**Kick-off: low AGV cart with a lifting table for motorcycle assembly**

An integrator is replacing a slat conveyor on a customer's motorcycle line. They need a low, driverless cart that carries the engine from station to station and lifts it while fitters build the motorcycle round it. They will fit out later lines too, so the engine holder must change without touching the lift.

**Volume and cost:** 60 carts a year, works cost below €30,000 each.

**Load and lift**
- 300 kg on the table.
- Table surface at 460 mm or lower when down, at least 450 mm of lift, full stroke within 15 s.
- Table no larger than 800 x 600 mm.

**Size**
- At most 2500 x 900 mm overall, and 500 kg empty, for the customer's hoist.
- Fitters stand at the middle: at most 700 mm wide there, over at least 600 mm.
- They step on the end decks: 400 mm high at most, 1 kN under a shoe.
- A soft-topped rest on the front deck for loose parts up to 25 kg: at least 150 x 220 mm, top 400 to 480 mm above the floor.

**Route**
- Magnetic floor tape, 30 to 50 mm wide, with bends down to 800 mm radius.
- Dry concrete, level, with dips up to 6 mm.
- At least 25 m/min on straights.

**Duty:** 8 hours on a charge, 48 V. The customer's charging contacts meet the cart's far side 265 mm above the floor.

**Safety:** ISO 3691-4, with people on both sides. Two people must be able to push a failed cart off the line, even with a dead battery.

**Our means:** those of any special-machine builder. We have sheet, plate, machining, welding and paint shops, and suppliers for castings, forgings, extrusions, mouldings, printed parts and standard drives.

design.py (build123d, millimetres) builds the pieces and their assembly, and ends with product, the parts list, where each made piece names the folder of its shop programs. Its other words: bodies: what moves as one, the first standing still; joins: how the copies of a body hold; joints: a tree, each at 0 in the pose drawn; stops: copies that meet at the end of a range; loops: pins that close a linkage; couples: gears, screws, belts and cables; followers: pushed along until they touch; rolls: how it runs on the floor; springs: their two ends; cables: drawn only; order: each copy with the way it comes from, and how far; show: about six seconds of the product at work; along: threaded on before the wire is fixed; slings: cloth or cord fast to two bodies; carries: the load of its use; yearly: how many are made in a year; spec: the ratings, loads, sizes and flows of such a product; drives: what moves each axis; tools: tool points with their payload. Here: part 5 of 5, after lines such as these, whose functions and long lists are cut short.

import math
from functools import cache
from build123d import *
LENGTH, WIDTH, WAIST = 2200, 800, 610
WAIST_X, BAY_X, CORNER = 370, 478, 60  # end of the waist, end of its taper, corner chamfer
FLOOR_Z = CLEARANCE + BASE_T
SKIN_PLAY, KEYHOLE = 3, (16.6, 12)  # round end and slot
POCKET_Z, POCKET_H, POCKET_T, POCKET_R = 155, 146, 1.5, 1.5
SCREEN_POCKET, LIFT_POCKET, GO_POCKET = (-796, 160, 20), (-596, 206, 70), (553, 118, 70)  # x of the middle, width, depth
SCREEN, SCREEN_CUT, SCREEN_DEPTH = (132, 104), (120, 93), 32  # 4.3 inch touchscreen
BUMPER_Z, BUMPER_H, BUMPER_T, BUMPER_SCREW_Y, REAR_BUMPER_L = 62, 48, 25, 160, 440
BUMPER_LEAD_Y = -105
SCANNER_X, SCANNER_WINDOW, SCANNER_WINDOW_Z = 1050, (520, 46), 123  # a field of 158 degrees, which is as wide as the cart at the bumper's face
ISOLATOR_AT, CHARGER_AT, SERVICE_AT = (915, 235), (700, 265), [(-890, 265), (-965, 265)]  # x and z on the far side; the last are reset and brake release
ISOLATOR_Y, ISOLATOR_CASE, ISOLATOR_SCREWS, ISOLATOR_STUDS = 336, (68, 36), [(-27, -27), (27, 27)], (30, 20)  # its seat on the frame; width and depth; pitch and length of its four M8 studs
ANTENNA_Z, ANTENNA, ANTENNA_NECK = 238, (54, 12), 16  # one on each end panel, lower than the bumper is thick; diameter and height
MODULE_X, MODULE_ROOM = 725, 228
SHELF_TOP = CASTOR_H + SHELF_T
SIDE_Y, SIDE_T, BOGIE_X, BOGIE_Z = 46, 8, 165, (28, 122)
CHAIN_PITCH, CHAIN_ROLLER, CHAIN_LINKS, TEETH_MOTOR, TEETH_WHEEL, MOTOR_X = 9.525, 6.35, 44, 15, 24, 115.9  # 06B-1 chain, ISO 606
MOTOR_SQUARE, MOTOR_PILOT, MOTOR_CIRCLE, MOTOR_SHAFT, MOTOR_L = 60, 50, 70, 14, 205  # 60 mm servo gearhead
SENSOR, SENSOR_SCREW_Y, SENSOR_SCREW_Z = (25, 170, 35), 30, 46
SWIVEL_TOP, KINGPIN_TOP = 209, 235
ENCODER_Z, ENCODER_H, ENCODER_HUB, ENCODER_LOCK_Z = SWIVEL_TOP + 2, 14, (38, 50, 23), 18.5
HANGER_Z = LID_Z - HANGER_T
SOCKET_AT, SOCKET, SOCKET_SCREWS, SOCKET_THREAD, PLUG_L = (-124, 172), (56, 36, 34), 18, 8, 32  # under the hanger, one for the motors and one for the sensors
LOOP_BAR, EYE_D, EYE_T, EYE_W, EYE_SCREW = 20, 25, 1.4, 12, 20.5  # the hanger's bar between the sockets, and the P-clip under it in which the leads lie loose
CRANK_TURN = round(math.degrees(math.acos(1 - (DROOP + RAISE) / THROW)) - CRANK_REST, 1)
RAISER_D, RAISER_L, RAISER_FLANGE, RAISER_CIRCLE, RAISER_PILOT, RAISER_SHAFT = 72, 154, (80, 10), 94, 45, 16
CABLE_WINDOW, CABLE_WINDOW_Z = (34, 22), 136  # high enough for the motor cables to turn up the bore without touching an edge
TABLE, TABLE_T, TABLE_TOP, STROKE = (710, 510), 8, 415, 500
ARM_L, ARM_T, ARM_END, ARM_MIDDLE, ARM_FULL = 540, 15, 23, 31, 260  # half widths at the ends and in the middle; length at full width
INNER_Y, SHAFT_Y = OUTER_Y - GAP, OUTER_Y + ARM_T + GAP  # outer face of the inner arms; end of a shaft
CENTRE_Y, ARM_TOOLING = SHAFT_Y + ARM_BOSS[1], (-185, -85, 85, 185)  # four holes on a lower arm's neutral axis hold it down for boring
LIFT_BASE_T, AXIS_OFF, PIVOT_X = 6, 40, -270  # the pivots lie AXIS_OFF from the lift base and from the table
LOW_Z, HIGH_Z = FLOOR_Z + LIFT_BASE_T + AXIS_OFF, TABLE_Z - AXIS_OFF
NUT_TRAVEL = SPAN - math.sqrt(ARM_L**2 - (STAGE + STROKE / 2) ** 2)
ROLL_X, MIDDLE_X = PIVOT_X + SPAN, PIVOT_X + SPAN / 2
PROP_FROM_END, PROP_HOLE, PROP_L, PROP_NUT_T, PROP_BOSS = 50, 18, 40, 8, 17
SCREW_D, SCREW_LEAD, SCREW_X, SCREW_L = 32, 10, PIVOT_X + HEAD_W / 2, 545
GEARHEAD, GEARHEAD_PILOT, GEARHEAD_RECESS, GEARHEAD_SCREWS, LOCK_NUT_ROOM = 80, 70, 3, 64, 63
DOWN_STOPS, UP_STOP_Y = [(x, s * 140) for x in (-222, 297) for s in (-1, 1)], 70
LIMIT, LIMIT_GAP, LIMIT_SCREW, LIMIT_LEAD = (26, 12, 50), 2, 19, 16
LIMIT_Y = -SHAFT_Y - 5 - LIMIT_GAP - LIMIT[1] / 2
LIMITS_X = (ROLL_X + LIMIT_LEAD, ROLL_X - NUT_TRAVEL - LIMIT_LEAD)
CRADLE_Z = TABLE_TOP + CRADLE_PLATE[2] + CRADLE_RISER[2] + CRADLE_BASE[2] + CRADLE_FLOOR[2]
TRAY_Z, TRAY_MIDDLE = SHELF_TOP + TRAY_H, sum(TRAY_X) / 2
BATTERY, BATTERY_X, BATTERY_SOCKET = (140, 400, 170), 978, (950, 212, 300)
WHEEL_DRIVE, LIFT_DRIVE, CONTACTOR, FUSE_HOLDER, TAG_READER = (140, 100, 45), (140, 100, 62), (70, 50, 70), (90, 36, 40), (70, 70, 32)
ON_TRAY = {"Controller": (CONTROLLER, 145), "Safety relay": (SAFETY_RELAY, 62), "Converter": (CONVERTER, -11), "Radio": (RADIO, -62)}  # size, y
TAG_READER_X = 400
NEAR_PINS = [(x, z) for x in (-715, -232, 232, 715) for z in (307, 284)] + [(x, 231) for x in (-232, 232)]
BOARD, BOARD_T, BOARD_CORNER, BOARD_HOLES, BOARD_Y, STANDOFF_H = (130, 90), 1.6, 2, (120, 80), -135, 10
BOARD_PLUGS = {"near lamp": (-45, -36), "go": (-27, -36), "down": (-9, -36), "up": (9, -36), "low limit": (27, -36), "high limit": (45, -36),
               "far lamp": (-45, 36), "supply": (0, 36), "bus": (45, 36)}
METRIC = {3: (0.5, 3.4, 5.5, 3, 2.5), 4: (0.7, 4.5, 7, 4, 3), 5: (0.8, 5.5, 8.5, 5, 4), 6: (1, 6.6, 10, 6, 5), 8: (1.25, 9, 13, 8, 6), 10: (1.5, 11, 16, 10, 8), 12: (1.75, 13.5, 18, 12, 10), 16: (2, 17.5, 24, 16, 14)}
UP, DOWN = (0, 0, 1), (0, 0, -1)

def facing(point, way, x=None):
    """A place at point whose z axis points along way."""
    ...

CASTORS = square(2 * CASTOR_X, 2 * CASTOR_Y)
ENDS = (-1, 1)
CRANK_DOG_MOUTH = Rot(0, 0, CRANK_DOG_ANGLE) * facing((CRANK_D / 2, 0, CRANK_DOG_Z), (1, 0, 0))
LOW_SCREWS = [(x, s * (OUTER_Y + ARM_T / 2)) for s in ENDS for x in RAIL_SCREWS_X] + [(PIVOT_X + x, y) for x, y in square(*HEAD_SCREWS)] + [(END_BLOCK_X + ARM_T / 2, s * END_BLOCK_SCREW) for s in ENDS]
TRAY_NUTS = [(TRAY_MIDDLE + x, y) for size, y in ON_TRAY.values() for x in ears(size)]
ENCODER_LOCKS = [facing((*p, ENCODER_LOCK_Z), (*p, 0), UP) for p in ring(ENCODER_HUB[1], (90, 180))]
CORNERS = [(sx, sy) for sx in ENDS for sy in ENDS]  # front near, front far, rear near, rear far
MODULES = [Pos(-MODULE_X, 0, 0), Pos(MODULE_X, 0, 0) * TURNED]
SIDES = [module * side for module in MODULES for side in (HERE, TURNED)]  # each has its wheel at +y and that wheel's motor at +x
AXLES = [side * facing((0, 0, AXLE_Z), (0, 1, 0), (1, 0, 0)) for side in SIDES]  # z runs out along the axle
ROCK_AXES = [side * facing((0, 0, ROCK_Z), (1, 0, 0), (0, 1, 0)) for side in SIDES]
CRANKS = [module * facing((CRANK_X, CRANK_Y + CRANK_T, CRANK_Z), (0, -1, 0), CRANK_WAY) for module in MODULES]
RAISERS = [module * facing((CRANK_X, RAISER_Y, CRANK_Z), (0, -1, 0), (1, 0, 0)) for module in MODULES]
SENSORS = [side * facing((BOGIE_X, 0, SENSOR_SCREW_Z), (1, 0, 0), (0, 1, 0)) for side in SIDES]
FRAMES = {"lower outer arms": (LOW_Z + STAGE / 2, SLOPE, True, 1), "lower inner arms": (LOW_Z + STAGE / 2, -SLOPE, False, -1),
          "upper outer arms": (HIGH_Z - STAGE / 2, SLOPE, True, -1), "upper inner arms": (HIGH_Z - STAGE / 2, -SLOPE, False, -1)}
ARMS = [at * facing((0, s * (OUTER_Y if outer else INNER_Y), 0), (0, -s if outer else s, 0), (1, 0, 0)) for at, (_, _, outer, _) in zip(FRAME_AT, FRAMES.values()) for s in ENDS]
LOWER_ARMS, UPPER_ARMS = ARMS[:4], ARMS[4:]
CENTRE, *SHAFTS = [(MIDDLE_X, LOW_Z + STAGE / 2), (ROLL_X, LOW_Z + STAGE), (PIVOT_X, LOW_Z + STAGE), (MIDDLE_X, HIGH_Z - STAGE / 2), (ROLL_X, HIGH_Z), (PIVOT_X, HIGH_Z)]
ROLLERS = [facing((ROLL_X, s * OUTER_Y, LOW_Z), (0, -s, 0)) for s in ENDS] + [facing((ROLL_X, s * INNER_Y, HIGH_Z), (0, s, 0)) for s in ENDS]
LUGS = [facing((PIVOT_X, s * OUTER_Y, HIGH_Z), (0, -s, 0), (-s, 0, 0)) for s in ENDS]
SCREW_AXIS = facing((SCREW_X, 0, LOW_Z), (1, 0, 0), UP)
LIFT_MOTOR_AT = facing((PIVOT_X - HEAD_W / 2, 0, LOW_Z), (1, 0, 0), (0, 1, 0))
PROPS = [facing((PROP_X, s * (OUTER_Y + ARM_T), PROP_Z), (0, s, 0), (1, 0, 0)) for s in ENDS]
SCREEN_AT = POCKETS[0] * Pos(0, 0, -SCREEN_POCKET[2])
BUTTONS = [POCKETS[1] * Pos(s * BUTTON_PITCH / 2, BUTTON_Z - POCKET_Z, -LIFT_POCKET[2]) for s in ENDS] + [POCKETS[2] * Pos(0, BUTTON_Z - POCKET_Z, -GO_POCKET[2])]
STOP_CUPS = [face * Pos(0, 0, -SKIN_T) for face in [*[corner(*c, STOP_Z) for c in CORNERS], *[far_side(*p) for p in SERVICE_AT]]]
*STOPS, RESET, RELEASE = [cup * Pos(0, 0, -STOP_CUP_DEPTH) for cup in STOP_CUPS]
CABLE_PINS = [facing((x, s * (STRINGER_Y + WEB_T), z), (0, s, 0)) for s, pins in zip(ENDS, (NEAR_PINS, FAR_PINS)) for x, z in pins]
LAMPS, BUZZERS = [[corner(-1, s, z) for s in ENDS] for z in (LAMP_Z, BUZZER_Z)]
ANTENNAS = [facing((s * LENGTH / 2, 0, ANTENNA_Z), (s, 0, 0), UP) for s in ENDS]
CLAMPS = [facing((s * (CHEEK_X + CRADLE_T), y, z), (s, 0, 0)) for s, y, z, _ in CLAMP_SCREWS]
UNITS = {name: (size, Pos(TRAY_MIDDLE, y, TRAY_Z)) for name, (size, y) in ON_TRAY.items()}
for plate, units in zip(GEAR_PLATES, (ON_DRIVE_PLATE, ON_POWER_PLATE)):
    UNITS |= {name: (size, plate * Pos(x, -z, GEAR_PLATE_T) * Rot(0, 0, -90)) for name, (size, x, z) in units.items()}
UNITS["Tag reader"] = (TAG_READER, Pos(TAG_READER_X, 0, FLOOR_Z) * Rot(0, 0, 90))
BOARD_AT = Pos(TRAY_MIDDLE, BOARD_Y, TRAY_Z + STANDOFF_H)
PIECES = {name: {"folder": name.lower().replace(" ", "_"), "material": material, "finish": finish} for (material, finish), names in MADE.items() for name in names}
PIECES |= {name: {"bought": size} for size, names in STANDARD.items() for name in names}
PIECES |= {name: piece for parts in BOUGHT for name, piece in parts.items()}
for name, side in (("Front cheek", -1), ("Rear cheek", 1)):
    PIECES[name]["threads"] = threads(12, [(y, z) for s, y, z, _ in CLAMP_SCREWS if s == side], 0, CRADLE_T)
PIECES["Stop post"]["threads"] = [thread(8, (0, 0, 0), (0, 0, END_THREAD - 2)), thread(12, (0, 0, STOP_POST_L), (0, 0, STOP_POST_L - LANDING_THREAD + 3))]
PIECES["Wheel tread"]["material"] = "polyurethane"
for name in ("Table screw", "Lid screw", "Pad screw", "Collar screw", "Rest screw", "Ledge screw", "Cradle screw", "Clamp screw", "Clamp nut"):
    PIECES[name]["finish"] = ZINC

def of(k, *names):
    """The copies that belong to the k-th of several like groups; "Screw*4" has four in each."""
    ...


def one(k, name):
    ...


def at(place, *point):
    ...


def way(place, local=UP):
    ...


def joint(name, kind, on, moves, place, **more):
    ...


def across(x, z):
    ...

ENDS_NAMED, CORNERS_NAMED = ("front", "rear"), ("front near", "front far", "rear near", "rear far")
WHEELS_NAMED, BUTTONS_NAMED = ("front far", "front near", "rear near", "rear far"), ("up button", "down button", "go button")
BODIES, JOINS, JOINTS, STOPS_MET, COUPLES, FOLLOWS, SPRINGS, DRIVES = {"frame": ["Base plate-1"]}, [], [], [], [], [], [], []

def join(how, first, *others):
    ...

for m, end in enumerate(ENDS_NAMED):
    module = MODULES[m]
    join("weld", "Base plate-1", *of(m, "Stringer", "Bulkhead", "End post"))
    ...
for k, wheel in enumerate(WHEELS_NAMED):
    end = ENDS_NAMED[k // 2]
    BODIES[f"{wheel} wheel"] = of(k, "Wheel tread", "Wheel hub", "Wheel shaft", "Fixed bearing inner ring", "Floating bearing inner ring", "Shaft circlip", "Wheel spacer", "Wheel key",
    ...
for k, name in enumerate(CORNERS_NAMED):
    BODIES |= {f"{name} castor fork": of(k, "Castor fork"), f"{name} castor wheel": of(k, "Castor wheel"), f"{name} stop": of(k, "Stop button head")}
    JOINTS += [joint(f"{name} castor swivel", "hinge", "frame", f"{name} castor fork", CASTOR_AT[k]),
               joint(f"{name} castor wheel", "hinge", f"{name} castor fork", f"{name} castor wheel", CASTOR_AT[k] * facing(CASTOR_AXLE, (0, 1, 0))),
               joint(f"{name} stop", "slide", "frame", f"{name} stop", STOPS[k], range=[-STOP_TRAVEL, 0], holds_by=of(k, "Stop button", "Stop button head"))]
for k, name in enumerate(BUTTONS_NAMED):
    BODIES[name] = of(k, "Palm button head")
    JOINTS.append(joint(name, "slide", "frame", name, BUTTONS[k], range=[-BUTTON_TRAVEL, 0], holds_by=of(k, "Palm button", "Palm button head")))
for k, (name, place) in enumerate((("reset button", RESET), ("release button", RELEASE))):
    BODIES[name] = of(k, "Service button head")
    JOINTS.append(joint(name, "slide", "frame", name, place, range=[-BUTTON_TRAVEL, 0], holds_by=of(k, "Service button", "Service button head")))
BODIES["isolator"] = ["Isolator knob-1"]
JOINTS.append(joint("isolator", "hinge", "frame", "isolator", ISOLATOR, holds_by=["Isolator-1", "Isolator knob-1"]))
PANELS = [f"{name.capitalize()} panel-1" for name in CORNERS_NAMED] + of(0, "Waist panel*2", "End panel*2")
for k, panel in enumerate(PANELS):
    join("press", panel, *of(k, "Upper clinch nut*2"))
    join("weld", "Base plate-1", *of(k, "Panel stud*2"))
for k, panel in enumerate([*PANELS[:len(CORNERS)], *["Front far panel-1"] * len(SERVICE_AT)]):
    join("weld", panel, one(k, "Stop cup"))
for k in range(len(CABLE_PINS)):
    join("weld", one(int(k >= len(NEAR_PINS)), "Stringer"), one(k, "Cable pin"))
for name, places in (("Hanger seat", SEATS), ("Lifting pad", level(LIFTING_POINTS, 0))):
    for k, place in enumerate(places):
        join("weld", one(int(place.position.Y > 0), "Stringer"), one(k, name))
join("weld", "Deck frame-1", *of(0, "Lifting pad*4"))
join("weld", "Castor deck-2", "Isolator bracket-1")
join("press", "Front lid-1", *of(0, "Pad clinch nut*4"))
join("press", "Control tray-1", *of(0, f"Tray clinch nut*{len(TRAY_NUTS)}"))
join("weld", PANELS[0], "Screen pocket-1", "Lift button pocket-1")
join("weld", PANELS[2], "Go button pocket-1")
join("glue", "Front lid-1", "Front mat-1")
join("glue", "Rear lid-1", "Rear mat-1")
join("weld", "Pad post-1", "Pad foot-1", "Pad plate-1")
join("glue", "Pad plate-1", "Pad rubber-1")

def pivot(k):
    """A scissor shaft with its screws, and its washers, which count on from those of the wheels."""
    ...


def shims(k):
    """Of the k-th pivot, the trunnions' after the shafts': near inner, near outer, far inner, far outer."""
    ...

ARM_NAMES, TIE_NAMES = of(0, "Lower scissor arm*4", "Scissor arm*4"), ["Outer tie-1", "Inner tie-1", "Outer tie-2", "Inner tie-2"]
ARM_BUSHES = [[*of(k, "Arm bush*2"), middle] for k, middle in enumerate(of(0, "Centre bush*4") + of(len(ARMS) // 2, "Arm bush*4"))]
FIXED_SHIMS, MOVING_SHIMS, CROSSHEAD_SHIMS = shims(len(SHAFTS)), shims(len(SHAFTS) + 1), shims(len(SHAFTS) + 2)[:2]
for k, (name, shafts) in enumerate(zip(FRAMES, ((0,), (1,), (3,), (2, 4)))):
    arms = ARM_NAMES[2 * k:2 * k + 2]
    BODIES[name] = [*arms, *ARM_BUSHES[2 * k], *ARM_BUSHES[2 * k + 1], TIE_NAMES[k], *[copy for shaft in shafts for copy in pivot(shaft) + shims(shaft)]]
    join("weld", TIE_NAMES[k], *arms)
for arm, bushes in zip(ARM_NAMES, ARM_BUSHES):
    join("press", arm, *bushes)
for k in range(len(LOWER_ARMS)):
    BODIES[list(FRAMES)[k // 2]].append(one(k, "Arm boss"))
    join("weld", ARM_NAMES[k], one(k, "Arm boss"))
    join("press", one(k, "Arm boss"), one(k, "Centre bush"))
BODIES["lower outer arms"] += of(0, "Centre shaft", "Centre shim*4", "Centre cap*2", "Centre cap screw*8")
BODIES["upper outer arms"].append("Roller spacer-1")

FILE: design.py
BODIES["carriage"] = ["Moving crosshead-1", "Ball nut-1", "Safety nut-1", *of(0, "Ball nut screw*6"), *of(1, "Trunnion*2", "Trunnion set screw*2"), *MOVING_SHIMS, *CROSSHEAD_SHIMS]
BODIES["lift screw"] = of(0, "Ball screw", "Thrust bearing cone", "Counter bearing cone", "Sealing ring", "Lock nut", "Screw key", "End bearing inner ring", "End circlip", "Lift motor hub")
CRADLE_WELDED = of(0, "Front cheek", "Rear cheek", "Cradle back", "Cradle bridge", "Cradle upright*2")
BODIES["table"] = [*of(0, "Table", "Table pad", "Edge bar*2", "Collar screw*8", "Table screw*8", "Table lug*2", "Lug bush*2", "Cradle plate", "Cradle riser", "Cradle base", "Cradle floor", "Cradle dowel*2",
                       "Cradle screw*4", "Cradle shelf", "Cradle wing", "Wing screw*2", "Open rest", "Eye rest", "Rest screw*4", "Rest ledge", "Ledge screw*4", "Clamp screw*4", "Clamp nut*4"),
                   *CRADLE_WELDED, *of(1, "Rail*2")]
join("weld", "Table-1", *of(0, "Table pad", "Edge bar*2"))
join("press", "Table-1", *of(0, "Cradle dowel*2"))  # m6 in H7, a light drive fit; they stand on the pad
join("weld", "Cradle floor-1", *CRADLE_WELDED)
join("weld", "Rear cheek-1", "Cradle shelf-1", "Cradle back-1", "Cradle bridge-1", "Cradle upright-2")
join("weld", "Front cheek-1", "Cradle back-1", "Cradle bridge-1", "Cradle upright-1")
join("press", "Fixed crosshead-1", *of(0, "Thrust bearing cup", "Counter bearing cup"))
join("press", "Ball screw-1", "End bearing inner ring-1")
for k in range(len(LUGS)):
    join("press", one(k, "Table lug"), one(k, "Lug bush"))
JOINTS += [
    joint("lift", "slide", "frame", "table", Pos(0, 0, TABLE_TOP), range=[0, STROKE]),
    joint("lower outer arms", "hinge", "frame", "lower outer arms", across(PIVOT_X, LOW_Z)),
    joint("lower inner arms", "hinge", "lower outer arms", "lower inner arms", across(*CENTRE)),
    joint("upper inner arms", "hinge", "lower outer arms", "upper inner arms", across(*SHAFTS[0])),
    joint("upper outer arms", "hinge", "upper inner arms", "upper outer arms", across(*SHAFTS[2])),
    joint("carriage", "slide", "frame", "carriage", facing((ROLL_X, 0, LOW_Z), (-1, 0, 0)), range=[0, NUT_TRAVEL]),
    joint("lift screw", "hinge", "frame", "lift screw", SCREW_AXIS),
]
STOPS_MET += [{"joint": "lift", "at": 0, "between": ["Table-1", "Landing screw-1"]}, {"joint": "lift", "at": STROKE, "between": ["Moving crosshead-1", "Stop post-5"]}]
for k, roller in enumerate(ROLLERS):
    name = f"{('lower', 'upper')[k // 2]} {('near', 'far')[k % 2]} roller"
    BODIES[name] = of(k, "Track roller", "Roller bush")
    join("press", *BODIES[name])
    JOINTS.append(joint(name, "hinge", ("carriage", "upper outer arms")[k // 2], name, roller))
for k, name in enumerate(("near prop", "far prop")):
    BODIES[name] = of(k, "Prop screw")
    JOINTS.append(joint(name, "screw", "frame", name, PROPS[k] * Rot(180, 0, 0), pitch=METRIC[16][0], range=[0, 360 * (PROP_L - ARM_T - PROP_NUT_T) / METRIC[16][0]],
                        after={"lift": STROKE}, holds_by=of(k, "Prop nut", "Rail")))
LOOPS = [{"between": pair, "at": [x, 0, z], "axis": [0, 1, 0]} for pair, (x, z) in (
    (["lower inner arms", "upper outer arms"], SHAFTS[1]), (["upper inner arms", "table"], SHAFTS[4]), (["lower inner arms", "carriage"], (ROLL_X, LOW_Z)))]
LOOPS.append({"between": ["table", "upper near roller"], "type": "slot", "at": [ROLL_X, 0, HIGH_Z], "axis": [0, 1, 0], "along": [1, 0, 0]})
COUPLES.append({"follows": "lift screw", "drive": "carriage", "ratio": 360 / SCREW_LEAD, "between": ["Ball screw-1", "Ball nut-1"], "unit": True})
# At the closed scissor 3.7 kN on the table is 27 kN in the screw, and the motor's rated torque gives 6.5 kN. The speed is the stroke's mean.
# The scissor's ratio falls from 7.3 to 1.9 over the stroke. The drive's torque limit follows it, by the absolute encoder, so that the table stalls at 125% of its load at any height.
DRIVES.append({"joint": "lift", "by": ["Lift motor-1", "Lift motor hub-1"], "rated": 6500, "peak": 6500, "speed": 42, "brake": True})


# ================================================================ order of assembly
FRONT, REAR, NEAR, FAR = (-1, 0, 0), (1, 0, 0), (0, -1, 0), (0, 1, 0)


def step(copies, side=None, travel=40):
    return {"put": [copies] if isinstance(copies, str) else copies, **({"from": list(side), "travel": travel} if side else {})}


def group(name, steps, side, travel):
    """Built on the bench, then put in as one."""
    return [{"group": name, "steps": steps}, step(f"@{name}", side, travel)]


def from_both_sides(copies, travel=40):
    return [step(copy, side, travel) for copy, side in zip(copies, (NEAR, FAR))]


def axle_steps(k):
    out, inward = way(AXLES[k]), way(AXLES[k], DOWN)
    return [
        *group(f"axle {k + 1}", [step(one(k, "Wheel housing")), step(of(k, "Fixed bearing outer ring", "Fixed bearing inner ring"), out), step(one(k, "Housing circlip"), out),
                                 step(one(k, "Wheel shaft"), inward, 130), step(of(k, "Floating bearing outer ring", "Floating bearing inner ring"), inward),
                                 step(one(k, "Shaft circlip"), inward), step(one(k, "Wheel spacer"), out, 80), step(one(k, "Wheel key"), way(AXLES[k], REAR))], out, 70),
        step(of(k, "Housing screw*4"), out), step(of(k, "Wheel motor", "Wheel motor shaft"), inward, 170), step(one(k, "Motor plate"), out), step(of(k, "Motor screw*4"), out),
        step(one(k, "Motor sprocket"), out), step(one(k, "Sprocket set screw"), way(AXLES[k], REAR), 20), step(one(k, "Wheel sprocket"), out, 60),
        {"put": of(k, "Chain"), "in_place": "opened"}, step(of(k, "Motor plate screw*4"), out), step(one(k, "Chain guard"), UP, 90), step(of(k, "Guard screw*2"), UP, 20),
        step(of(k, "Wheel hub", "Wheel tread"), out), step(one(k, "End washer"), out), step(one(k, "Wheel lock washer"), out), step(one(k, "Wheel screw"), out),
        step(one(k, "Guide sensor"), way(SENSORS[k])), step(of(k, "Sensor screw*2"), way(SENSORS[k])),
    ]


def module_steps(m):
    sides, ahead, crank_out, motor_out = (2 * m, 2 * m + 1), way(MODULES[m], REAR), way(CRANKS[m]), way(CRANKS[m], DOWN)
    return [
        step(one(2 * m, "Bogie side")), step(of(m, "Bogie cross plate*2", "Bogie nose*2"), way(AXLES[2 * m], DOWN)), step(one(2 * m + 1, "Bogie side"), way(AXLES[2 * m + 1])),
        *group(f"kingpin {m + 1}", [step(one(m, "Kingpin")), *[step(one(k, "Rock bush"), way(ROCK_AXES[k])) for k in sides], step(one(m, "Swivel dog"), ahead)], UP, 60),
        *[s for k in sides for s in (step(one(k, "Rock pin"), way(ROCK_AXES[k])), step(of(k, "Rock pin screw*2"), way(ROCK_AXES[k])))],
        *[s for k in sides for s in axle_steps(k)],
        *group(f"swivel {m + 1}", [step(one(m, "Swivel housing")), step(of(m, "Swivel bearing outer ring", "Swivel bearing inner ring"), DOWN), step(one(m, "Swivel circlip"), DOWN),
                                   step(of(m, "Swivel stop pin*2"), DOWN)], UP, 90),
        step(one(m, "Kingpin circlip"), UP, 50),
        *group(f"carrier {m + 1}", [step(one(m, "Carrier")), step(of(m, "Carrier rib*2", "Hook", "Jack boss*2"), UP), step(of(m, "Guide sleeve*2"), UP, 150),
                                    step(of(m, "Guide bush*4")[0::2], DOWN), step(of(m, "Guide bush*4")[1::2], UP), step(of(m, "Sleeve screw*6"), UP)], UP, 200),
        step(of(m, "Swivel screw*4"), UP), step(one(m, "Tether post"), UP), step(of(m, "Swivel encoder", "Swivel encoder hub"), UP),
        *[step(screw, way(MODULES[m] * lock), 15) for screw, lock in zip(of(m, "Encoder set screw*2"), ENCODER_LOCKS)],
        step(one(m, "Encoder tether"), UP), step(of(m, "Encoder screw*2", "Tether screw"), UP, 20), step(one(m, "Kingpin grommet"), UP, 15), step(of(m, "Spring*2"), UP, 100),
        *group(f"hanger {m + 1}", [step(one(m, "Hanger")), step(of(m, "Jack cup*2"), DOWN), step(of(m, "Guide post*2"), DOWN), step(of(m, "Post top screw*2"), UP),
                                   *[step(of(k, "Module socket", "Module plug"), DOWN) for k in sides], step(of(m, "Socket screw*4"), UP, 20),
                                   step(one(m, "Loop eye"), DOWN), step(one(m, "Loop eye screw"), DOWN)], UP, 310),
        step(of(m, "Jack screw*2"), UP, 180),  # they take 18 of thread with the springs free, and draw the hanger down
        *group(f"raiser {m + 1}", [step(one(m, "Crank block")), step(one(m, "Crank stop pin"), crank_out),
                                   *group(f"crank {m + 1}", [step(one(m, "Crank")), step(one(m, "Crank dog"), way(CRANKS[m] * CRANK_DOG_MOUTH)),
                                                             step(of(m, "Crank bearing outer ring", "Crank bearing inner ring"), motor_out, 85),
                                                             step(of(m, "Tail bearing outer ring", "Tail bearing inner ring"), motor_out), step(one(m, "Crank circlip"), motor_out)], crank_out, 85),
                                   step(of(m, "Raising motor", "Raising motor shaft"), motor_out, 55), step(of(m, "Raising motor screw*4"), motor_out, 25)], motor_out, 90),
        step(of(m, "Crank block screw*4"), UP, 30),
        step(of(m, "Cam follower stud", "Cam follower ring"), crank_out),
    ]


def arm_steps(k):
    sides = (2 * k, 2 * k + 1)
    bosses = [step(one(j, "Arm boss"), way(ARMS[j], DOWN)) for j in sides if j < len(LOWER_ARMS)]
    return group(list(FRAMES)[k], [step(TIE_NAMES[k]), *from_both_sides([ARM_NAMES[j] for j in sides]), *bosses, *[step(ARM_BUSHES[j], way(ARMS[j])) for j in sides]], UP, 250)


def shim_steps(copies):
    """The inner pair is slid into its gaps before the pin goes in."""
    return [step(copies[0::2], UP, 45), *from_both_sides(copies[1::2])]


def pivot_steps(k):
    shaft, *ends = pivot(k)
    inner, *outer = shim_steps(shims(k))
    return [inner, step(shaft, FAR, 2 * SHAFT_Y + 10), *outer, *from_both_sides(ends[:2]), *from_both_sides(ends[2:])]


def centre_steps():
    inner, *outer = shim_steps(of(0, "Centre shim*4"))
    return [inner, step("Centre shaft-1", FAR, 2 * CENTRE_Y + 10), *outer, *from_both_sides(of(0, "Centre cap*2")), *from_both_sides([of(k, "Centre cap screw*4") for k in (0, 1)])]


def bushed(name, piece, bush, place, side):
    return group(name, [step(piece), step(bush, way(place))], side, 80)


LOW_SCREW_NAMES = of(0, f"Lower lift screw*{len(LOW_SCREWS)}")
LIFT_STEPS = [
    step("Lift base-1"), step("Fixed crosshead-1", UP), step(LOW_SCREW_NAMES[4:8], DOWN), step(of(0, "Stop post stud*2"), REAR), step(of(2, "Stop post*2"), REAR),
    step(of(0, "Counter bearing cup", "Counter bearing cone"), REAR), step("Sealing ring-1", REAR),
    *group("screw", [step(["Ball screw-1", "Ball nut-1", "Safety nut-1"]), step("Moving crosshead-1", FRONT, 680), step(of(0, "Ball nut screw*6"), REAR),
                     step(["End bearing outer ring-1", "End bearing inner ring-1"], REAR), step("End circlip-1", REAR)], REAR, 110),
    step(of(0, "Thrust bearing cup", "Thrust bearing cone"), FRONT, 80), step("Lock nut-1", FRONT, 60), step("Screw key-1", UP, 20),
    step("End block-1", REAR), step(LOW_SCREW_NAMES[8:], DOWN), *arm_steps(1), *arm_steps(0),
    *[s for k, side in enumerate((NEAR, FAR)) for s in bushed(f"roller {k + 1}", one(k, "Track roller"), one(k, "Roller bush"), ROLLERS[k], side)],
    *from_both_sides(of(0, "Rail*2")), step(LOW_SCREW_NAMES[:4], DOWN), *shim_steps(FIXED_SHIMS), step(CROSSHEAD_SHIMS, UP, 45), *shim_steps(MOVING_SHIMS),
    *from_both_sides(of(0, "Trunnion*2"), 80), *from_both_sides(of(1, "Trunnion*2"), 80),
    step(of(0, "Trunnion set screw*4"), UP), *centre_steps(), *arm_steps(2), *arm_steps(3), *pivot_steps(0), *pivot_steps(1), *pivot_steps(2),
    *[s for k, side in enumerate((NEAR, FAR)) for s in bushed(f"lug {k + 1}", one(k, "Table lug"), one(k, "Lug bush"), LUGS[k], side)], *pivot_steps(4),
    *[s for k, side in ((2, FAR), (3, NEAR)) for s in (*bushed(f"roller {k + 1}", one(k, "Track roller"), one(k, "Roller bush"), ROLLERS[k], UP), step(one(k, "Rail"), side))],
    step("Roller spacer-1", UP, 60), *pivot_steps(3), step(of(0, "Limit switch*2"), NEAR), step(of(0, "Limit switch screw*4"), UP, 20),
    step(of(0, "Stop post*4"), UP, 340), step(of(0, "Stop post screw*4"), DOWN),
    *[s for k in range(len(DOWN_STOPS)) for s in group(f"landing {k + 1}", [step(one(k, "Landing screw")), step(one(k, "Landing nut"), DOWN, 50)], UP, 40)],
]


def control_steps(parts, nut, place):
    return [step(parts, way(place), 120), step(nut, way(place, DOWN), 50)]


def panel_steps(k, welded=(), *fitted):
    """A panel is welded and coated before its controls go in."""
    steps = [step(PANELS[k]), step(of(k, "Upper clinch nut*2"), DOWN, 10), *welded]
    if k < len(CORNERS):
        steps += [step(one(k, "Stop cup"), way(STOP_CUPS[k], DOWN), 20), *control_steps(of(k, "Stop button", "Stop button head"), one(k, "Stop nut"), STOPS[k])]
    if k < len(LAMPS):
        steps += control_steps(of(k, "Lamp"), one(k, "Lamp nut"), LAMPS[k]) + control_steps(of(k, "Buzzer"), one(k, "Buzzer nut"), BUZZERS[k])
    name, side = PANELS[k].lower(), (NEAR, FAR)[k % 2] if k < 6 else (FRONT, REAR)[k % 2]
    return [{"group": name, "steps": [*steps, *fitted]}, {"put": [f"@{name}"], "path": [[0, 0, 0.2 - SKIN_PLAY], [160 * v for v in side]]}, step(of(k, "Upper panel screw*2"), UP, 20)]


def button_steps(k):
    return control_steps(of(k, "Palm button", "Palm button head"), one(k, "Button nut"), BUTTONS[k])


UNIT_NAMES = [*of(0, "Controller", "Safety relay", "Converter", "Radio", "Wheel drive", "Brake chopper", "Lift drive"),
              "Wheel drive-2", "Distributor-1", "Precharge unit-1", "Contactor-2", "Contactor-1", "Fuse holder-1", "Tag reader-1"]


def unit_steps(numbers, side):
    return [step([UNIT_NAMES[k] for k in numbers], side), step([screw for k in numbers for screw in of(k, "Unit screw*2")], side, 20)]


PIN_NAMES = of(0, f"Cable pin*{len(CABLE_PINS)}")
ORDER = [
    step("Base plate-1"), step(of(0, "Stringer*2", "End post*2"), UP), step(of(0, "Bulkhead*2"), UP, 320), step("Castor deck-1", FRONT, 260), step("Castor deck-2", REAR, 260),
    step(of(0, "Deck rib*2", "Hanger seat*8", "Lifting pad*4"), UP, 50), step("Isolator bracket-1", UP, 180), step(of(0, "Panel stud*16"), UP, 20),
    step(PIN_NAMES[:len(NEAR_PINS)], NEAR), step(PIN_NAMES[len(NEAR_PINS):], FAR), step("Deck frame-1", UP),
    *[step(of(k, "Castor plate", "Castor fork", "Castor wheel"), DOWN, 140) for k in range(len(CASTORS))], step(of(0, "Castor screw*16"), DOWN, 12),
    {"put": ["Tag reader-1"], "path": [[0, 0, 60], [-150, 0, 0], [0, 0, 280]]}, step(of(UNIT_NAMES.index("Tag reader-1"), "Unit screw*2"), UP, 20),
    *group("lift", LIFT_STEPS, UP, 330), step(of(0, "Lift base screw*4"), UP, 20),
    *[s for k, side in enumerate((NEAR, FAR)) for s in group(f"prop {k + 1}", [step(one(k, "Prop screw")), step(one(k, "Prop nut"), (FAR, NEAR)[k], 20)], side, 130)],
    {"put": ["Lift motor-1", "Lift motor hub-1"], "path": [[-80, 0, 0], [0, 0, 330]]}, {"put": of(0, "Lift motor screw*4"), "path": [[-200, 0, 0], [0, 0, 330]]},
    step(of(0, "Post foot*4"), UP), *[s for m, end in enumerate(ENDS_NAMED) for s in group(f"{end} module", module_steps(m), UP, 350)],
    step(of(0, "Hanger screw*8"), UP, 30), step(of(0, "Foot bolt*12"), UP, 330),
    *group("control tray", [step("Control tray-1"), step(of(0, f"Tray clinch nut*{len(TRAY_NUTS)}"), DOWN, 10), *unit_steps(range(4), UP), step(of(0, "Standoff*4"), UP, 20), step("IO board-1", UP), step(of(0, "Board screw*4"), UP, 20)], UP, 200),
    step(of(0, "Tray screw*4"), UP, 20),
    *group("drive plate", [step("Drive plate-1"), *unit_steps(range(4, 7), FAR)], FAR, 170), *group("power plate", [step("Power plate-1"), *unit_steps(range(7, 13), FAR)], FAR, 170),
    step(of(0, "Gear plate screw*8"), FAR, 20), step("Scanner-1", FRONT, 100), step("Scanner-2", REAR, 100),
    *[{"put": of(m, "Scanner screw*2"), "path": [[0, 0, 20], [100 * end, 0, 0]]} for m, end in enumerate(ENDS)],
    step(["Isolator-1", "Isolator knob-1"], FAR, 90), step(of(0, "Isolator screw*2"), FAR, 70),
    step("Battery-1", UP, 200), step(of(0, "Battery screw*4"), UP, 20),
    *panel_steps(0, [step(["Screen pocket-1", "Lift button pocket-1"], FAR)], step(["Touchscreen-1", "Touchscreen glass-1"], NEAR, 70), step("Screen clamp-1", FAR),
                 step(of(0, "Screen screw*2"), FAR, 20), *button_steps(0), *button_steps(1)),
    *panel_steps(1, [step(of(2, "Stop cup*2"), NEAR, 20)],
                 *[s for k, place in enumerate((RESET, RELEASE)) for s in control_steps(of(k, "Service button", "Service button head"), one(k, "Service nut"), place)]),
    *panel_steps(2, [step("Go button pocket-1", FAR)], *button_steps(2)),
    *panel_steps(3, [], step("Charging contacts-1", FAR), step(of(0, "Charger screw*2"), NEAR, 20)),
    *panel_steps(4), *panel_steps(5),
    *[s for k, (bumper_name, out, inward) in enumerate((("Front bumper-1", FRONT, REAR), ("Rear bumper-1", REAR, FRONT)))
      for s in panel_steps(6 + k, [], step(bumper_name, out), step(of(k, "Bumper screw*2"), inward, 20), *control_steps(of(k, "Antenna"), one(k, "Antenna nut"), ANTENNAS[k]))],
    step("Bellows-1", UP, 100), step(of(0, "Bellows screw*6"), UP, 20),
    *group("table", [step("Table-1"), step(of(0, "Table pad", "Edge bar*2"), DOWN)], UP, 60), step(of(0, "Table screw*8"), UP, 30), step(of(0, "Collar screw*4"), NEAR, 20), step(of(1, "Collar screw*4"), FAR, 20),
    step(of(0, "Cradle dowel*2"), UP), *[step(f"Cradle {layer}-1", UP, 60) for layer in ("plate", "riser", "base")],
    *group("cradle", [step("Cradle floor-1"), *[step(copy, UP, 260) for copy in CRADLE_WELDED], step("Cradle shelf-1", UP, 80)], UP, 40), step(of(0, "Cradle screw*4"), UP, 60),
    step("Cradle wing-1", FRONT), step(of(0, "Wing screw*2"), FRONT, 20), {"put": ["Rest ledge-1"], "path": [[0, 0, 10], [0, -60, 0]]}, step(of(0, "Ledge screw*4"), NEAR, 20),
    step(["Open rest-1", "Eye rest-1"], NEAR, 60), step(of(0, "Rest screw*4"), NEAR, 20),
    *[s for k, clamp in enumerate(CLAMPS) for s in group(f"clamp {k + 1}", [step(one(k, "Clamp screw")), step(one(k, "Clamp nut"), way(clamp, DOWN))], way(clamp), 40)],
    *group("front lid", [step("Front lid-1"), step(of(0, "Pad clinch nut*4"), DOWN, 10), step("Front mat-1", UP),
                         *group("pad", [step("Pad foot-1"), *[step(f"Pad {part}-1", UP) for part in ("post", "plate", "rubber")]], UP, 40), step(of(0, "Pad screw*4"), UP, 100)], UP, 100),
    *group("rear lid", [step("Rear lid-1"), step("Rear mat-1", UP), step("Saddle block-1", UP), step("Block screw-1", DOWN, 25)], UP, 100),
    step("Saddle-1", UP), step(of(0, "Lid screw*8", "Saddle screw*2"), UP, 20),
]


# ================================================================ cables
RED, BLUE, ORANGE, GREY, YELLOW, VIOLET = "#b8231b plastic", "#23409a plastic", "#e06c14 plastic", "#77797b plastic", "#d9b414 plastic", "#6a3d8f plastic"
COAX = "black plastic"
BEND = 3.4  # radius of a bend, in diameters
HIGH_LANE, LINK_LANE, SAFETY_LANE, BOARD_LANE, SUPPLY_LANE, POWER_LANE = 316, 304, 292, 238, 234, 160  # heights of the looms beside the stringers and over the tray
MOTOR_CABLE, EYE_Z = 10, HANGER_Z - EYE_T - EYE_D / 2
LOOP_Y = 72  # where a module's leads begin their half turn, on the side away from their socket
FRONT_DRIVE, REAR_DRIVE, RELAY = "Front wheel drive", "Rear wheel drive", "Safety relay"


def cable(d, finish, *runs):
    """Each run is a list of corners, after the name of its body unless that is the frame. From one run to the next the cable hangs free."""
    through = []
    for run in runs:
        body, corners = (run[0], run[1:]) if isinstance(run[0], str) else ("frame", run)
        corners = [Vector(p) for p in corners]
        ways = [(b - a).normalized() for a, b in zip(corners, corners[1:])]
        points = [(corners[0], ways[0])]
        for p, before, after in zip(corners[1:], ways, ways[1:]):
            cut = BEND * d * math.tan(math.radians(before.get_angle(after)) / 2)
            points += [(p - before * cut, before), (p + after * cut, after)]
        through += [[body, [round(v, 2) for v in p], [round(v, 4) for v in heading]] for p, heading in [*points, (corners[-1], ways[-1])]]
    return {"d": d, "finish": finish, "through": through}


def down_to(name, x, z, row=0):
    """From height z down into a terminal of a unit on the tray."""
    size, y = ON_TRAY[name]
    return [(x, y + row, z), (x, y + row, TRAY_Z + size[2])]


def in_to(name, z, y, row=0):
    """From y inward into a terminal of a unit behind the far panels."""
    size, place = UNITS[name]
    x, top, _ = at(place, 0, row, size[2])
    return [(x, y, z), (x, top, z)]


def out_of(*terminal):
    return in_to(*terminal)[::-1]


def to_board(plug):
    x, y, z = at(BOARD_AT, *BOARD_PLUGS[plug], BOARD_T)
    return [(x, y, BOARD_LANE), (x, y, z)]


def forward(x, y, end):
    """From x along a stringer at y, and in across the tray to end."""
    (turn, _, z), *_ = end
    return [(x, y, z), (turn, y, z), *end]


def to_controller(column, z=HIGH_LANE, row=0):
    """The controller's columns of terminals lie between the relay's, so that the leads pass each other."""
    return down_to("Controller", -914 - 12 * column, z, row)


def to_relay(column, row, z=SAFETY_LANE):
    """Its four rows count from the near side."""
    return down_to(RELAY, -920 - 12 * column, z, 22 * (row - 1.5))


def far_duct(y, z):
    """Forward through the waist on the far side."""
    return [(WAIST_X + 30, y, z), (-WAIST_X - 30, y, z)]


def rear_of(place, depth, free):
    """Out of the back of a unit in a panel."""
    return [at(place, 0, 0, -depth), at(place, 0, 0, -depth - free)]


def outward(m, x, y, z):
    """A point whose x counts from a module's swivel toward the cart's end."""
    return (ENDS[m] * (MODULE_X + x), y, z)

def service_loop(m, side, arch, in_eye, gland):
    """Over to the other side, round, and back through the eye into a socket: the far one (side 1) takes a module's motors, the near one its sensors.

    Nothing ties the lead on this way; the points only say where it lies. arch: x and z where the half turn begins. in_eye: x and z from the eye's middle.
    """
    (x, z), bar, high = arch, -SOCKET_AT[0], EYE_Z + in_eye[1]
    radius, entry = (bar + in_eye[0] - x) / 2, SOCKET_AT[1] - SOCKET[1] / 2
    return ([f"{ENDS_NAMED[m]} carrier", *[outward(m, x, -side * (LOOP_Y + k), z) for k in (-1, 0)]],
            [outward(m, x + radius + k, -side * (LOOP_Y + radius), high) for k in (-1, 0)],
            [outward(m, bar + in_eye[0], side * y, high) for y in (-LOOP_Y, LOOP_Y)],
            [outward(m, bar + gland, side * y, high) for y in (entry - 6, entry)])


def out_of_plug(m, x, y, z):
    """From a plug's end out through the stringer, as far as y; x counts from the plug's middle."""
    return [outward(m, x - SOCKET_AT[0], at, z) for at in (math.copysign(SOCKET_AT[1] + SOCKET[1] / 2 + PLUG_L, y), y)]


def from_rear_plug(x, y, end):
    """Out of a rear plug, forward beside the stringer at y, and in across the tray to end."""
    start, turn = out_of_plug(1, x, y, end[0][2])
    return [start, *forward(turn[0], y, end)]


def from_front_plug(y, end):
    """From the side of a front plug across the tray to end."""
    return forward(SOCKET_AT[0] - SOCKET[0] / 2 - MODULE_X, y, end)


def through_kingpin(k, on_bogie, window, bore):
    """From a part on the bogie into a side window of the kingpin, and up through its bore."""
    end = ENDS_NAMED[k // 2]
    return [f"{end} bogie", *[at(SIDES[k], *p) for p in on_bogie]], [f"{end} kingpin", *[at(SIDES[k], *p) for p in (window, (*bore, window[2]), (*bore, KINGPIN_TOP + 3))]]


def motor_lead(k, outer):
    y = SIDE_Y + SIDE_T + 62 - MOTOR_L
    return cable(MOTOR_CABLE, ORANGE, *through_kingpin(k, [(MOTOR_X, y, 118), (MOTOR_X, y, 156), (74, -86, 152)], (0, -42, 131), (0, -5.3)),
                 *service_loop(k // 2, 1, (-6 * outer, 283 + 4 * outer), (5.3 * outer, -4.5), 12 * outer))


def guide_lead(k, outer):
    x, z = BOGIE_X + SENSOR[0] / 2, CABLE_WINDOW_Z
    return cable(4, GREY, *through_kingpin(k, [(x, 0, SENSOR_SCREW_Z + SENSOR[2] / 2 + 8), (x, 0, z), (70, 70, z), (36, 70, z)], (8.3, 40, z), (8.3, 0)),
                 *service_loop(k // 2, -1, (-8.3 * outer, 287), (2.7 + 2.7 * outer, 6.5), 8 + 8 * outer))


def encoder_lead(m):
    z = ENCODER_Z + ENCODER_H / 2
    return cable(5, VIOLET, [f"{ENDS_NAMED[m]} carrier", *[outward(m, *p) for p in ((55, 0, z), (76, 0, z), (76, 0, z + 22))]], *service_loop(m, -1, (60, 287), (-5.3, 6.5), -16))


def behind_scanner(end, y, start):
    """Up to the castor deck beside a scanner, outside its field."""
    x = SCANNER_X + 11
    return [(end * a, end * b, z) for a, b, z in (start, (x, y, start[2]), (x, y, SHELF_TOP + 10))]


def scanner_lead(end, side):
    return behind_scanner(end, side * 90, (SCANNER_X + 11, side * 40, 60))


def bumper_lead(end):
    return behind_scanner(end, BUMPER_LEAD_Y, (LENGTH / 2, BUMPER_LEAD_Y, BUMPER_Z))


def battery(x):
    return (BATTERY_SOCKET[0] + x, *BATTERY_SOCKET[1:])


def tray_link(first, second, x, z, row=0):
    return [*down_to(first, x, z)[::-1], *down_to(second, x, z, row)]


LUG_Y, (CHARGE_POLE, MAIN_POLE), (STUD_OUT, STUD_IN) = ISOLATOR_Y - 13, *[[middle + s * ISOLATOR_STUDS[0] / 2 for s in ENDS] for middle in ISOLATOR_AT]
RAISER_POWER, RAISER_BUS = [[at(raiser, -RAISER_D / 2, s * 5, 8 - RAISER_L) for raiser in RAISERS] for s in (1, -1)]
LIFT_SOCKETS = [at(LIFT_MOTOR_AT, 170, GEARHEAD / 2 + 14, z - GEARHEAD / 2) for z in (-12, 12)]
LIMIT_LEADS = [[(x, LIMIT_Y - LIMIT[1] / 2, 54), (x, -234, 54), (x + 30, -234, 110), (x + 30, y, 110)] for x, y in zip(LIMITS_X, (-268, -262))]
CABLES = [
    # 48 V
    cable(8, RED, [battery(0), (BATTERY_SOCKET[0], LUG_Y, BATTERY_SOCKET[2]), (MAIN_POLE + 2, LUG_Y, STUD_IN + 6)]),
    cable(8, RED, [(MAIN_POLE, LUG_Y, STUD_OUT - 6), (MAIN_POLE, LUG_Y, 180), (850, LUG_Y, 180), *in_to("Fuse holder", 146, 335, 5)]),
    cable(8, RED, [*out_of("Fuse holder", 128, 360, -5), *in_to("First contactor", 104, 360, -5)]),
    cable(8, RED, [*out_of("First contactor", 146, 360), *in_to("Second contactor", 146, 360)]),
    cable(8, RED, [*out_of("Second contactor", 104, 360, 7), *in_to("Distributor", 112, 360, 5)]),
    cable(8, BLUE, [battery(-16), (934, 345, 300), (845, 345, 300), *in_to("Fuse holder", 176, 345, 5)]),
    cable(8, BLUE, [*out_of("Fuse holder", 176, 330, -5), *in_to("Distributor", 176, 330, 5)]),
    cable(4, RED, [*out_of("Second contactor", 150, 346, -7), *in_to("Precharge unit", 210, 346, -7)]),
    cable(4, RED, [*out_of("Precharge unit", 222, 318, -7), *in_to("Distributor", 208, 318, 5)]),
    *[cable(5.5, colour, [*out_of("Distributor", z, 328, -6), *in_to(REAR_DRIVE, z, 328, 6)]) for colour, z in ((RED, 110), (BLUE, 119))],
    *[cable(5.5, colour, [*out_of("Distributor", z, 345, -6), (500, 345, z), *far_duct(y, POWER_LANE), (-500, 345, z), *in_to(drive, z, 345, 6)])
      for drive, colour, y, z in (("Lift drive", RED, 292, 130), ("Lift drive", BLUE, 283, 140), (FRONT_DRIVE, RED, 274, 150), (FRONT_DRIVE, BLUE, 265, 160))],
    *[cable(5.5, colour, [*out_of("Lift drive", z, 345, -6), *in_to("Brake chopper", z, 345)]) for colour, z in ((RED, 110), (BLUE, 119))],
    cable(5.5, RED, [(CHARGER_AT[0], WIDTH / 2 - 14, CHARGER_AT[1] + 5), (CHARGER_AT[0], LUG_Y, CHARGER_AT[1] + 5), (CHARGE_POLE - 7, LUG_Y, STUD_IN)]),
    cable(5.5, RED, [(CHARGE_POLE - 7, LUG_Y, STUD_OUT), (850, LUG_Y, STUD_OUT), *in_to("Fuse holder", 194, LUG_Y, 5)]),
    cable(5.5, BLUE, [(CHARGER_AT[0], WIDTH / 2 - 14, CHARGER_AT[1] - 5), (CHARGER_AT[0], 335, CHARGER_AT[1] - 5), (770, 335, CHARGER_AT[1] - 5), *in_to("Fuse holder", 187, 335, -5)]),
    cable(6, ORANGE, [*out_of("Fuse holder", 160, 378, -5), (750, 378, SUPPLY_LANE), (490, 378, SUPPLY_LANE), *far_duct(290, SUPPLY_LANE), (-892, 290, SUPPLY_LANE), (-892, 90, SUPPLY_LANE),
                      (-892, 5, 250), *down_to("Converter", -920, 250, -6)]),
    # motors
    *[motor_lead(k, outer) for k, outer in enumerate((-1, 1, 1, -1))],
    *[cable(MOTOR_CABLE, ORANGE, [*out_of_plug(0, x, out, 312), *in_to(FRONT_DRIVE, z, out)]) for x, out, z in ((-16, 348, 192), (2, 362, 176))],
    *[cable(MOTOR_CABLE, ORANGE, [*out_of_plug(1, x, lane, 312), (down, lane, 312), *in_to(REAR_DRIVE, z, out)]) for x, lane, down, out, z in ((-16, 298, 650, 356, 192), (2, 312, 668, 366, 176))],
    *[cable(d, colour, [p, (*p[:2], z), (p[0], 280, z), (-400, 280, z), (-480, 360, z), *in_to("Lift drive", z, 360, 3)]) for d, colour, p, z in zip((9, 6), (ORANGE, GREY), LIFT_SOCKETS, (180, 196))],
    cable(5, VIOLET, [RAISER_BUS[0], (-914, *RAISER_BUS[0][1:]), *to_controller(0, RAISER_BUS[0][2], 14)]),
    cable(5, VIOLET, [RAISER_BUS[1], (790, *RAISER_BUS[1][1:]), (842, RAISER_BUS[1][1], HIGH_LANE), *forward(842, -273, to_controller(1))]),
    # 24 V and the bus
    cable(5, GREY, tray_link("Converter", "Controller", -962, LINK_LANE, -14)),
    cable(5, GREY, tray_link("Converter", RELAY, -1004, SAFETY_LANE, -33)),
    cable(4, GREY, tray_link("Converter", "Radio", -988, 245)),
    cable(4, GREY, [*down_to("Converter", -975, BOARD_LANE)[::-1], *to_board("supply")]),
    cable(4, VIOLET, [*to_controller(0, 282, -14)[::-1], (-900, 78, 282), (-900, -30, 270), *to_board("bus")]),
    cable(5, VIOLET, tray_link("Radio", "Controller", -950, LINK_LANE, -14)),
    cable(5, YELLOW, tray_link(RELAY, "Controller", -974, LINK_LANE, -14)),
    cable(4, COAX, [*rear_of(ANTENNAS[0], ANTENNA_NECK, 44), *down_to("Radio", -996, BOARD_LANE, 6)]),
    cable(4, COAX, [*rear_of(ANTENNAS[1], ANTENNA_NECK, 29), (1055, -208, BOARD_LANE), *forward(970, -292, down_to("Radio", -996, BOARD_LANE, -6))]),
    cable(5, VIOLET, [*to_controller(1, 284, 14)[::-1], (-926, 285, 284), (-830, 285, 284), *in_to(FRONT_DRIVE, 218, 335, -6)]),
    cable(5, VIOLET, [*out_of(FRONT_DRIVE, 208, 342, 6), *in_to("Lift drive", 208, 342, -6)]),
    cable(5, VIOLET, [*out_of(REAR_DRIVE, 208, 330, -6), (490, 330, 208), *far_duct(278, 218), (-490, 342, 218), *in_to("Lift drive", 218, 342, 6)]),
    cable(5, VIOLET, [battery(16), (966, 238, 300), (966, 266, 288), (600, 266, 288), (568, 325, 270), *in_to(REAR_DRIVE, 218, 325, 6)]),
    # sensors
    *[guide_lead(k, outer) for k, outer in enumerate((1, -1, 1, -1))],
    *[encoder_lead(m) for m in range(len(MODULES))],
    cable(7, GREY, from_front_plug(-214, to_controller(0))),
    cable(7, GREY, from_rear_plug(16, -281, to_controller(2))),
    cable(5, VIOLET, [*scanner_lead(-1, 1), (-1061, -90, HIGH_LANE), *to_controller(8)]),
    cable(5, VIOLET, [*scanner_lead(1, 1), (1061, 90, HIGH_LANE), *forward(1061, -289, to_controller(3))]),
    cable(5, VIOLET, [(TAG_READER_X, 0, FLOOR_Z + TAG_READER[2]), (TAG_READER_X, 0, 120), (TAG_READER_X, -297, 120), *forward(TAG_READER_X, -297, to_controller(4))]),
    *[cable(4, GREY, [*lead, *forward(*lead[-1][:2], to_board(plug))]) for lead, plug in zip(LIMIT_LEADS, ("low limit", "high limit"))],
    # controls and lamps
    cable(5, VIOLET, [at(SCREEN_AT, 0, 30, -SCREEN_DEPTH), (SCREEN_POCKET[0], -305, POCKET_Z + 30), *forward(SCREEN_POCKET[0], -305, to_controller(5))]),
    *[cable(4, GREY, [*rear_of(place, 40, 18), *forward(at(place)[0], y, to_board(plug))]) for place, plug, y in zip(BUTTONS, ("up", "down", "go"), (-274, -280, -286))],
    cable(4, GREY, [*rear_of(LAMPS[0], 42, 20), (-1005, -330, 265), (-1005, -275, BOARD_LANE), *to_board("near lamp")]),
    cable(4, GREY, [*rear_of(LAMPS[1], 42, 20), (-1018, 270, 300), (-1024, 225, 300), (-1030, 170, 280), (-1030, -20, 280), *to_board("far lamp")]),
    *[cable(4, GREY, [at(buzzer, 0, side * 11, -22), at(buzzer, 0, side * 46, -22), at(lamp, 0, side * 46, -22), at(lamp, 0, side * 11, -22)]) for buzzer, lamp, side in zip(BUZZERS, LAMPS, ENDS)],
    # the stop circuit: what trips it
    cable(5, YELLOW, [*from_front_plug(-198, [(-920, -160, LINK_LANE)]), (-920, -120, SAFETY_LANE), *to_relay(0, 0)]),
    cable(5, YELLOW, [*out_of_plug(1, 0, -260, LINK_LANE), *forward(800, -260, to_relay(1, 0))]),
    cable(5, YELLOW, from_front_plug(206, to_relay(0, 2, LINK_LANE))),
    cable(5, YELLOW, from_rear_plug(18, 260, to_relay(2, 2, LINK_LANE))),
    cable(4, YELLOW, [*bumper_lead(1), (1066, BUMPER_LEAD_Y, SAFETY_LANE), *forward(1066, -267, to_relay(2, 0))]),
    cable(5, YELLOW, [*scanner_lead(1, -1), (1074, -90, SAFETY_LANE), *forward(1074, -274, to_relay(3, 0))]),
    cable(5, YELLOW, [*rear_of(STOPS[3], 40, 25), (1010, 298, SAFETY_LANE), (1082, 298, SAFETY_LANE), *forward(1082, -281, to_relay(4, 0))]),
    cable(5, YELLOW, [*rear_of(STOPS[2], 40, 25), *forward(985, -288, to_relay(5, 0))]),
    cable(5, YELLOW, [*rear_of(STOPS[0], 40, 25), (-992, -298, SAFETY_LANE), *to_relay(6, 0)]),
    cable(5, YELLOW, [*rear_of(STOPS[1], 40, 25), (-1004, 298, SAFETY_LANE), *to_relay(7, 3)]),
    cable(4, YELLOW, [*bumper_lead(-1), (-1061, -BUMPER_LEAD_Y, LINK_LANE), *to_relay(6, 2, LINK_LANE)]),
    cable(5, YELLOW, [*scanner_lead(-1, -1), (-1061, 90, SAFETY_LANE), *to_relay(7, 2)]),
    cable(4, YELLOW, [*rear_of(RESET, 40, 18), (-890, 311, LINK_LANE), (-956, 311, LINK_LANE), *to_relay(3, 2, LINK_LANE)]),
    cable(4, YELLOW, [*rear_of(RELEASE, 40, 18), (-992, 304, SAFETY_LANE), *to_relay(6, 3)]),
    # and what it switches
    *[cable(5, YELLOW, [*out_of(name, terminal, 388, 7), (x, 388, z), (500, 388, z), *forward(440 - 15 * column, y, to_relay(column, 3))])
      for name, terminal, x, z, y, column in (("First contactor", 125, 590, 292, 274, 2), ("Second contactor", 125, 540, 280, 281, 3), ("Precharge unit", 222, 620, 304, 267, 1))],
    cable(5, YELLOW, [*out_of(REAR_DRIVE, 218, 325, -6), (520, 325, 260), *forward(490, 260, to_relay(0, 3))]),
    cable(5, YELLOW, [*out_of("Lift drive", 218, 342, -6), (-606, 342, 262), *forward(-640, 288, to_relay(4, 3))]),
    cable(5, YELLOW, [*out_of(FRONT_DRIVE, 218, 325, 6), (-759, 325, 262), *forward(-790, 295, to_relay(5, 3))]),
    cable(5, YELLOW, [RAISER_POWER[0], (-740, *RAISER_POWER[0][1:]), *forward(-810, RAISER_POWER[0][1], to_relay(1, 2, LINK_LANE))]),
    cable(5, YELLOW, [RAISER_POWER[1], (786, *RAISER_POWER[1][1:]), (828, RAISER_POWER[1][1], HIGH_LANE), *forward(828, -265, to_relay(0, 1, HIGH_LANE))]),
]

product = {
    "name": "Low assembly AGV with lifting table",
    "yearly": 60,
    "pieces": PIECES,
    "bodies": BODIES,
    "joins": JOINS,
    "joints": JOINTS,
    "stops": STOPS_MET,
    "loops": LOOPS,
    "couples": COUPLES,
    "followers": FOLLOWS,
    "springs": SPRINGS,
    "slings": [["Bellows-1", "frame", "table"]],
    "rolls": {"along": [-1, 0, 0], "wheels": [[f"{name} wheel", one(k, "Wheel tread")] for k, name in enumerate(WHEELS_NAMED)]
              + [[f"{name} castor wheel", one(k, "Castor wheel")] for k, name in enumerate(CORNERS_NAMED)]},
    "drives": DRIVES,
    "tools": [{"on": "Cradle floor-1", "at": [0, 0, CRADLE_Z], "payload_kg": 300}],
    "carries": [{"on": ["Cradle floor-1"], "newtons": 3000}],
    # 48 V, 60 A: battery (80 A) - isolator - main fuse - two contactors in series - distributor, in 16 mm2 cores on studs; the return runs by the fuse holder's negative busbar.
    #   The charging contacts come in by 2 x 6 mm2, through the isolator's second pole and a 40 A fuse: switched off, the cart is dead on a live station too. Their diode leaves them dead to the touch.
    #   Each of the three drives has its own fuse in the distributor and its own pair of 6 mm2 cores. All motors together draw 44 A at their rated torque.
    #   The precharge unit bridges the second contactor with 22 ohm for 0.5 s before that closes: 2.5 A fill the drives' 4 mF.
    #   The brake chopper lies on the lift drive's bus, behind the contactors, and takes the 340 W of a sinking load and the 90 J of a stopping cart.
    #   Each wheel drive feeds two 200 W motors (6 A, 15 A peak) by one hybrid cable each, which holds 3 x 0.75 mm2 and the pairs of brake and encoder.
    #   A module's leads are of torsion cable (180 degrees a metre), are crimped after threading through the kingpin and the eye, and end in its two sockets.
    #   From the kingpin's window to the socket's gland each is free for 600 mm, which the full swivel twists by 150 degrees a metre. With all plugs drawn, the module lifts out.
    #   The lift drive feeds the 750 W motor (20 A) by a 4 x 2.5 mm2 cable; a second one holds its brake and encoder.
    # 24 V, 10 A: converter, on a 10 A fuse ahead of the contactors - controller, safety relay, radio and IO board. The radio has a coax lead to the antenna on each end panel.
    #   The controller's ports give 24 V and CAN to two swivel encoders, four guide sensors and two scanners, CAN alone to the two raising motors,
    #   24 V and RS-485 to touchscreen and tag reader, RS-485 to the IO board, and logic supply and CAN to the three drives in a row, whose line ends at the battery's protection circuit.
    #   The IO board reads the three palm buttons and the lift's two limit switches, and switches the two lamps with their buzzers (60 mA each). The go button only reports that the station's work is done.
    # Stop circuit: the safety relay reads four stop buttons (8 inputs), two scanners (4), two safety edges (8k2), the contactors' mirror contacts (2), the reset and release buttons (2),
    #   both swivel encoders, and the sine tracks of all four wheel motors, which branch off in the far plugs. So it knows speed, direction and standstill without the controller.
    #   One yellow cable runs to each drive, with two channels of safe torque off, the 24 V of its brakes (0.4 A each), the speed limit and the release.
    #   One runs to each raising motor with its only supply, 24 V and 3.2 A at most, through two of the relay's outputs in series.
    #   A stop button or an edge takes the raising motors' supply and the lift's torque and brake supply at once, and the wheels' after a ramp of 0.3 s; then both contactors drop.
    #   The reset button alone starts the cart again. After a stop, or any loss of power, the springs set raised modules down on their braked wheels, against the motors' damping resistors.
    #   A scanner's warning field slows the cart through the controller. Its protective field, which the relay switches by direction, swivel and standstill, takes only the wheels' torque and brakes;
    #   the cart goes on by itself 2 s after the field is clear. It follows the tape by itself up to 85 degrees of swivel. The relay stops it above 0.5 m/s straight ahead,
    #   0.3 m/s in reverse or beyond 15 degrees, and 0.15 m/s beyond 35, where lamps and buzzers warn and the bend is a marked zone with 500 clear on each side (ISO 3691-4).
    #   While the release button is held, the wheel brakes open with the torque off, and a stopped cart is pushed clear. A dead one is raised on its jack screws, under the lids.
    # The ties that hold the cables to their pins are left out
    "cables": CABLES,
    "order": ORDER,
    "show": [
        {"move": {"roll": 600}, "seconds": 1.5},
        {"move": {"lift": STROKE}, "seconds": 1.7},
        {"move": {"lift": 0}, "seconds": 1.3},
        {"move": {"front swivel": 80, "rear swivel": -45}, "seconds": 0.8},  # a module has no steering motor: its wheels turn it by running against each other
        {"move": {"front raising": CRANK_TURN, "rear raising": CRANK_TURN}, "seconds": 0.8},
    ],
    "spec": {"grams": 400_000, "volts": 48, "run_hours": 8},
}
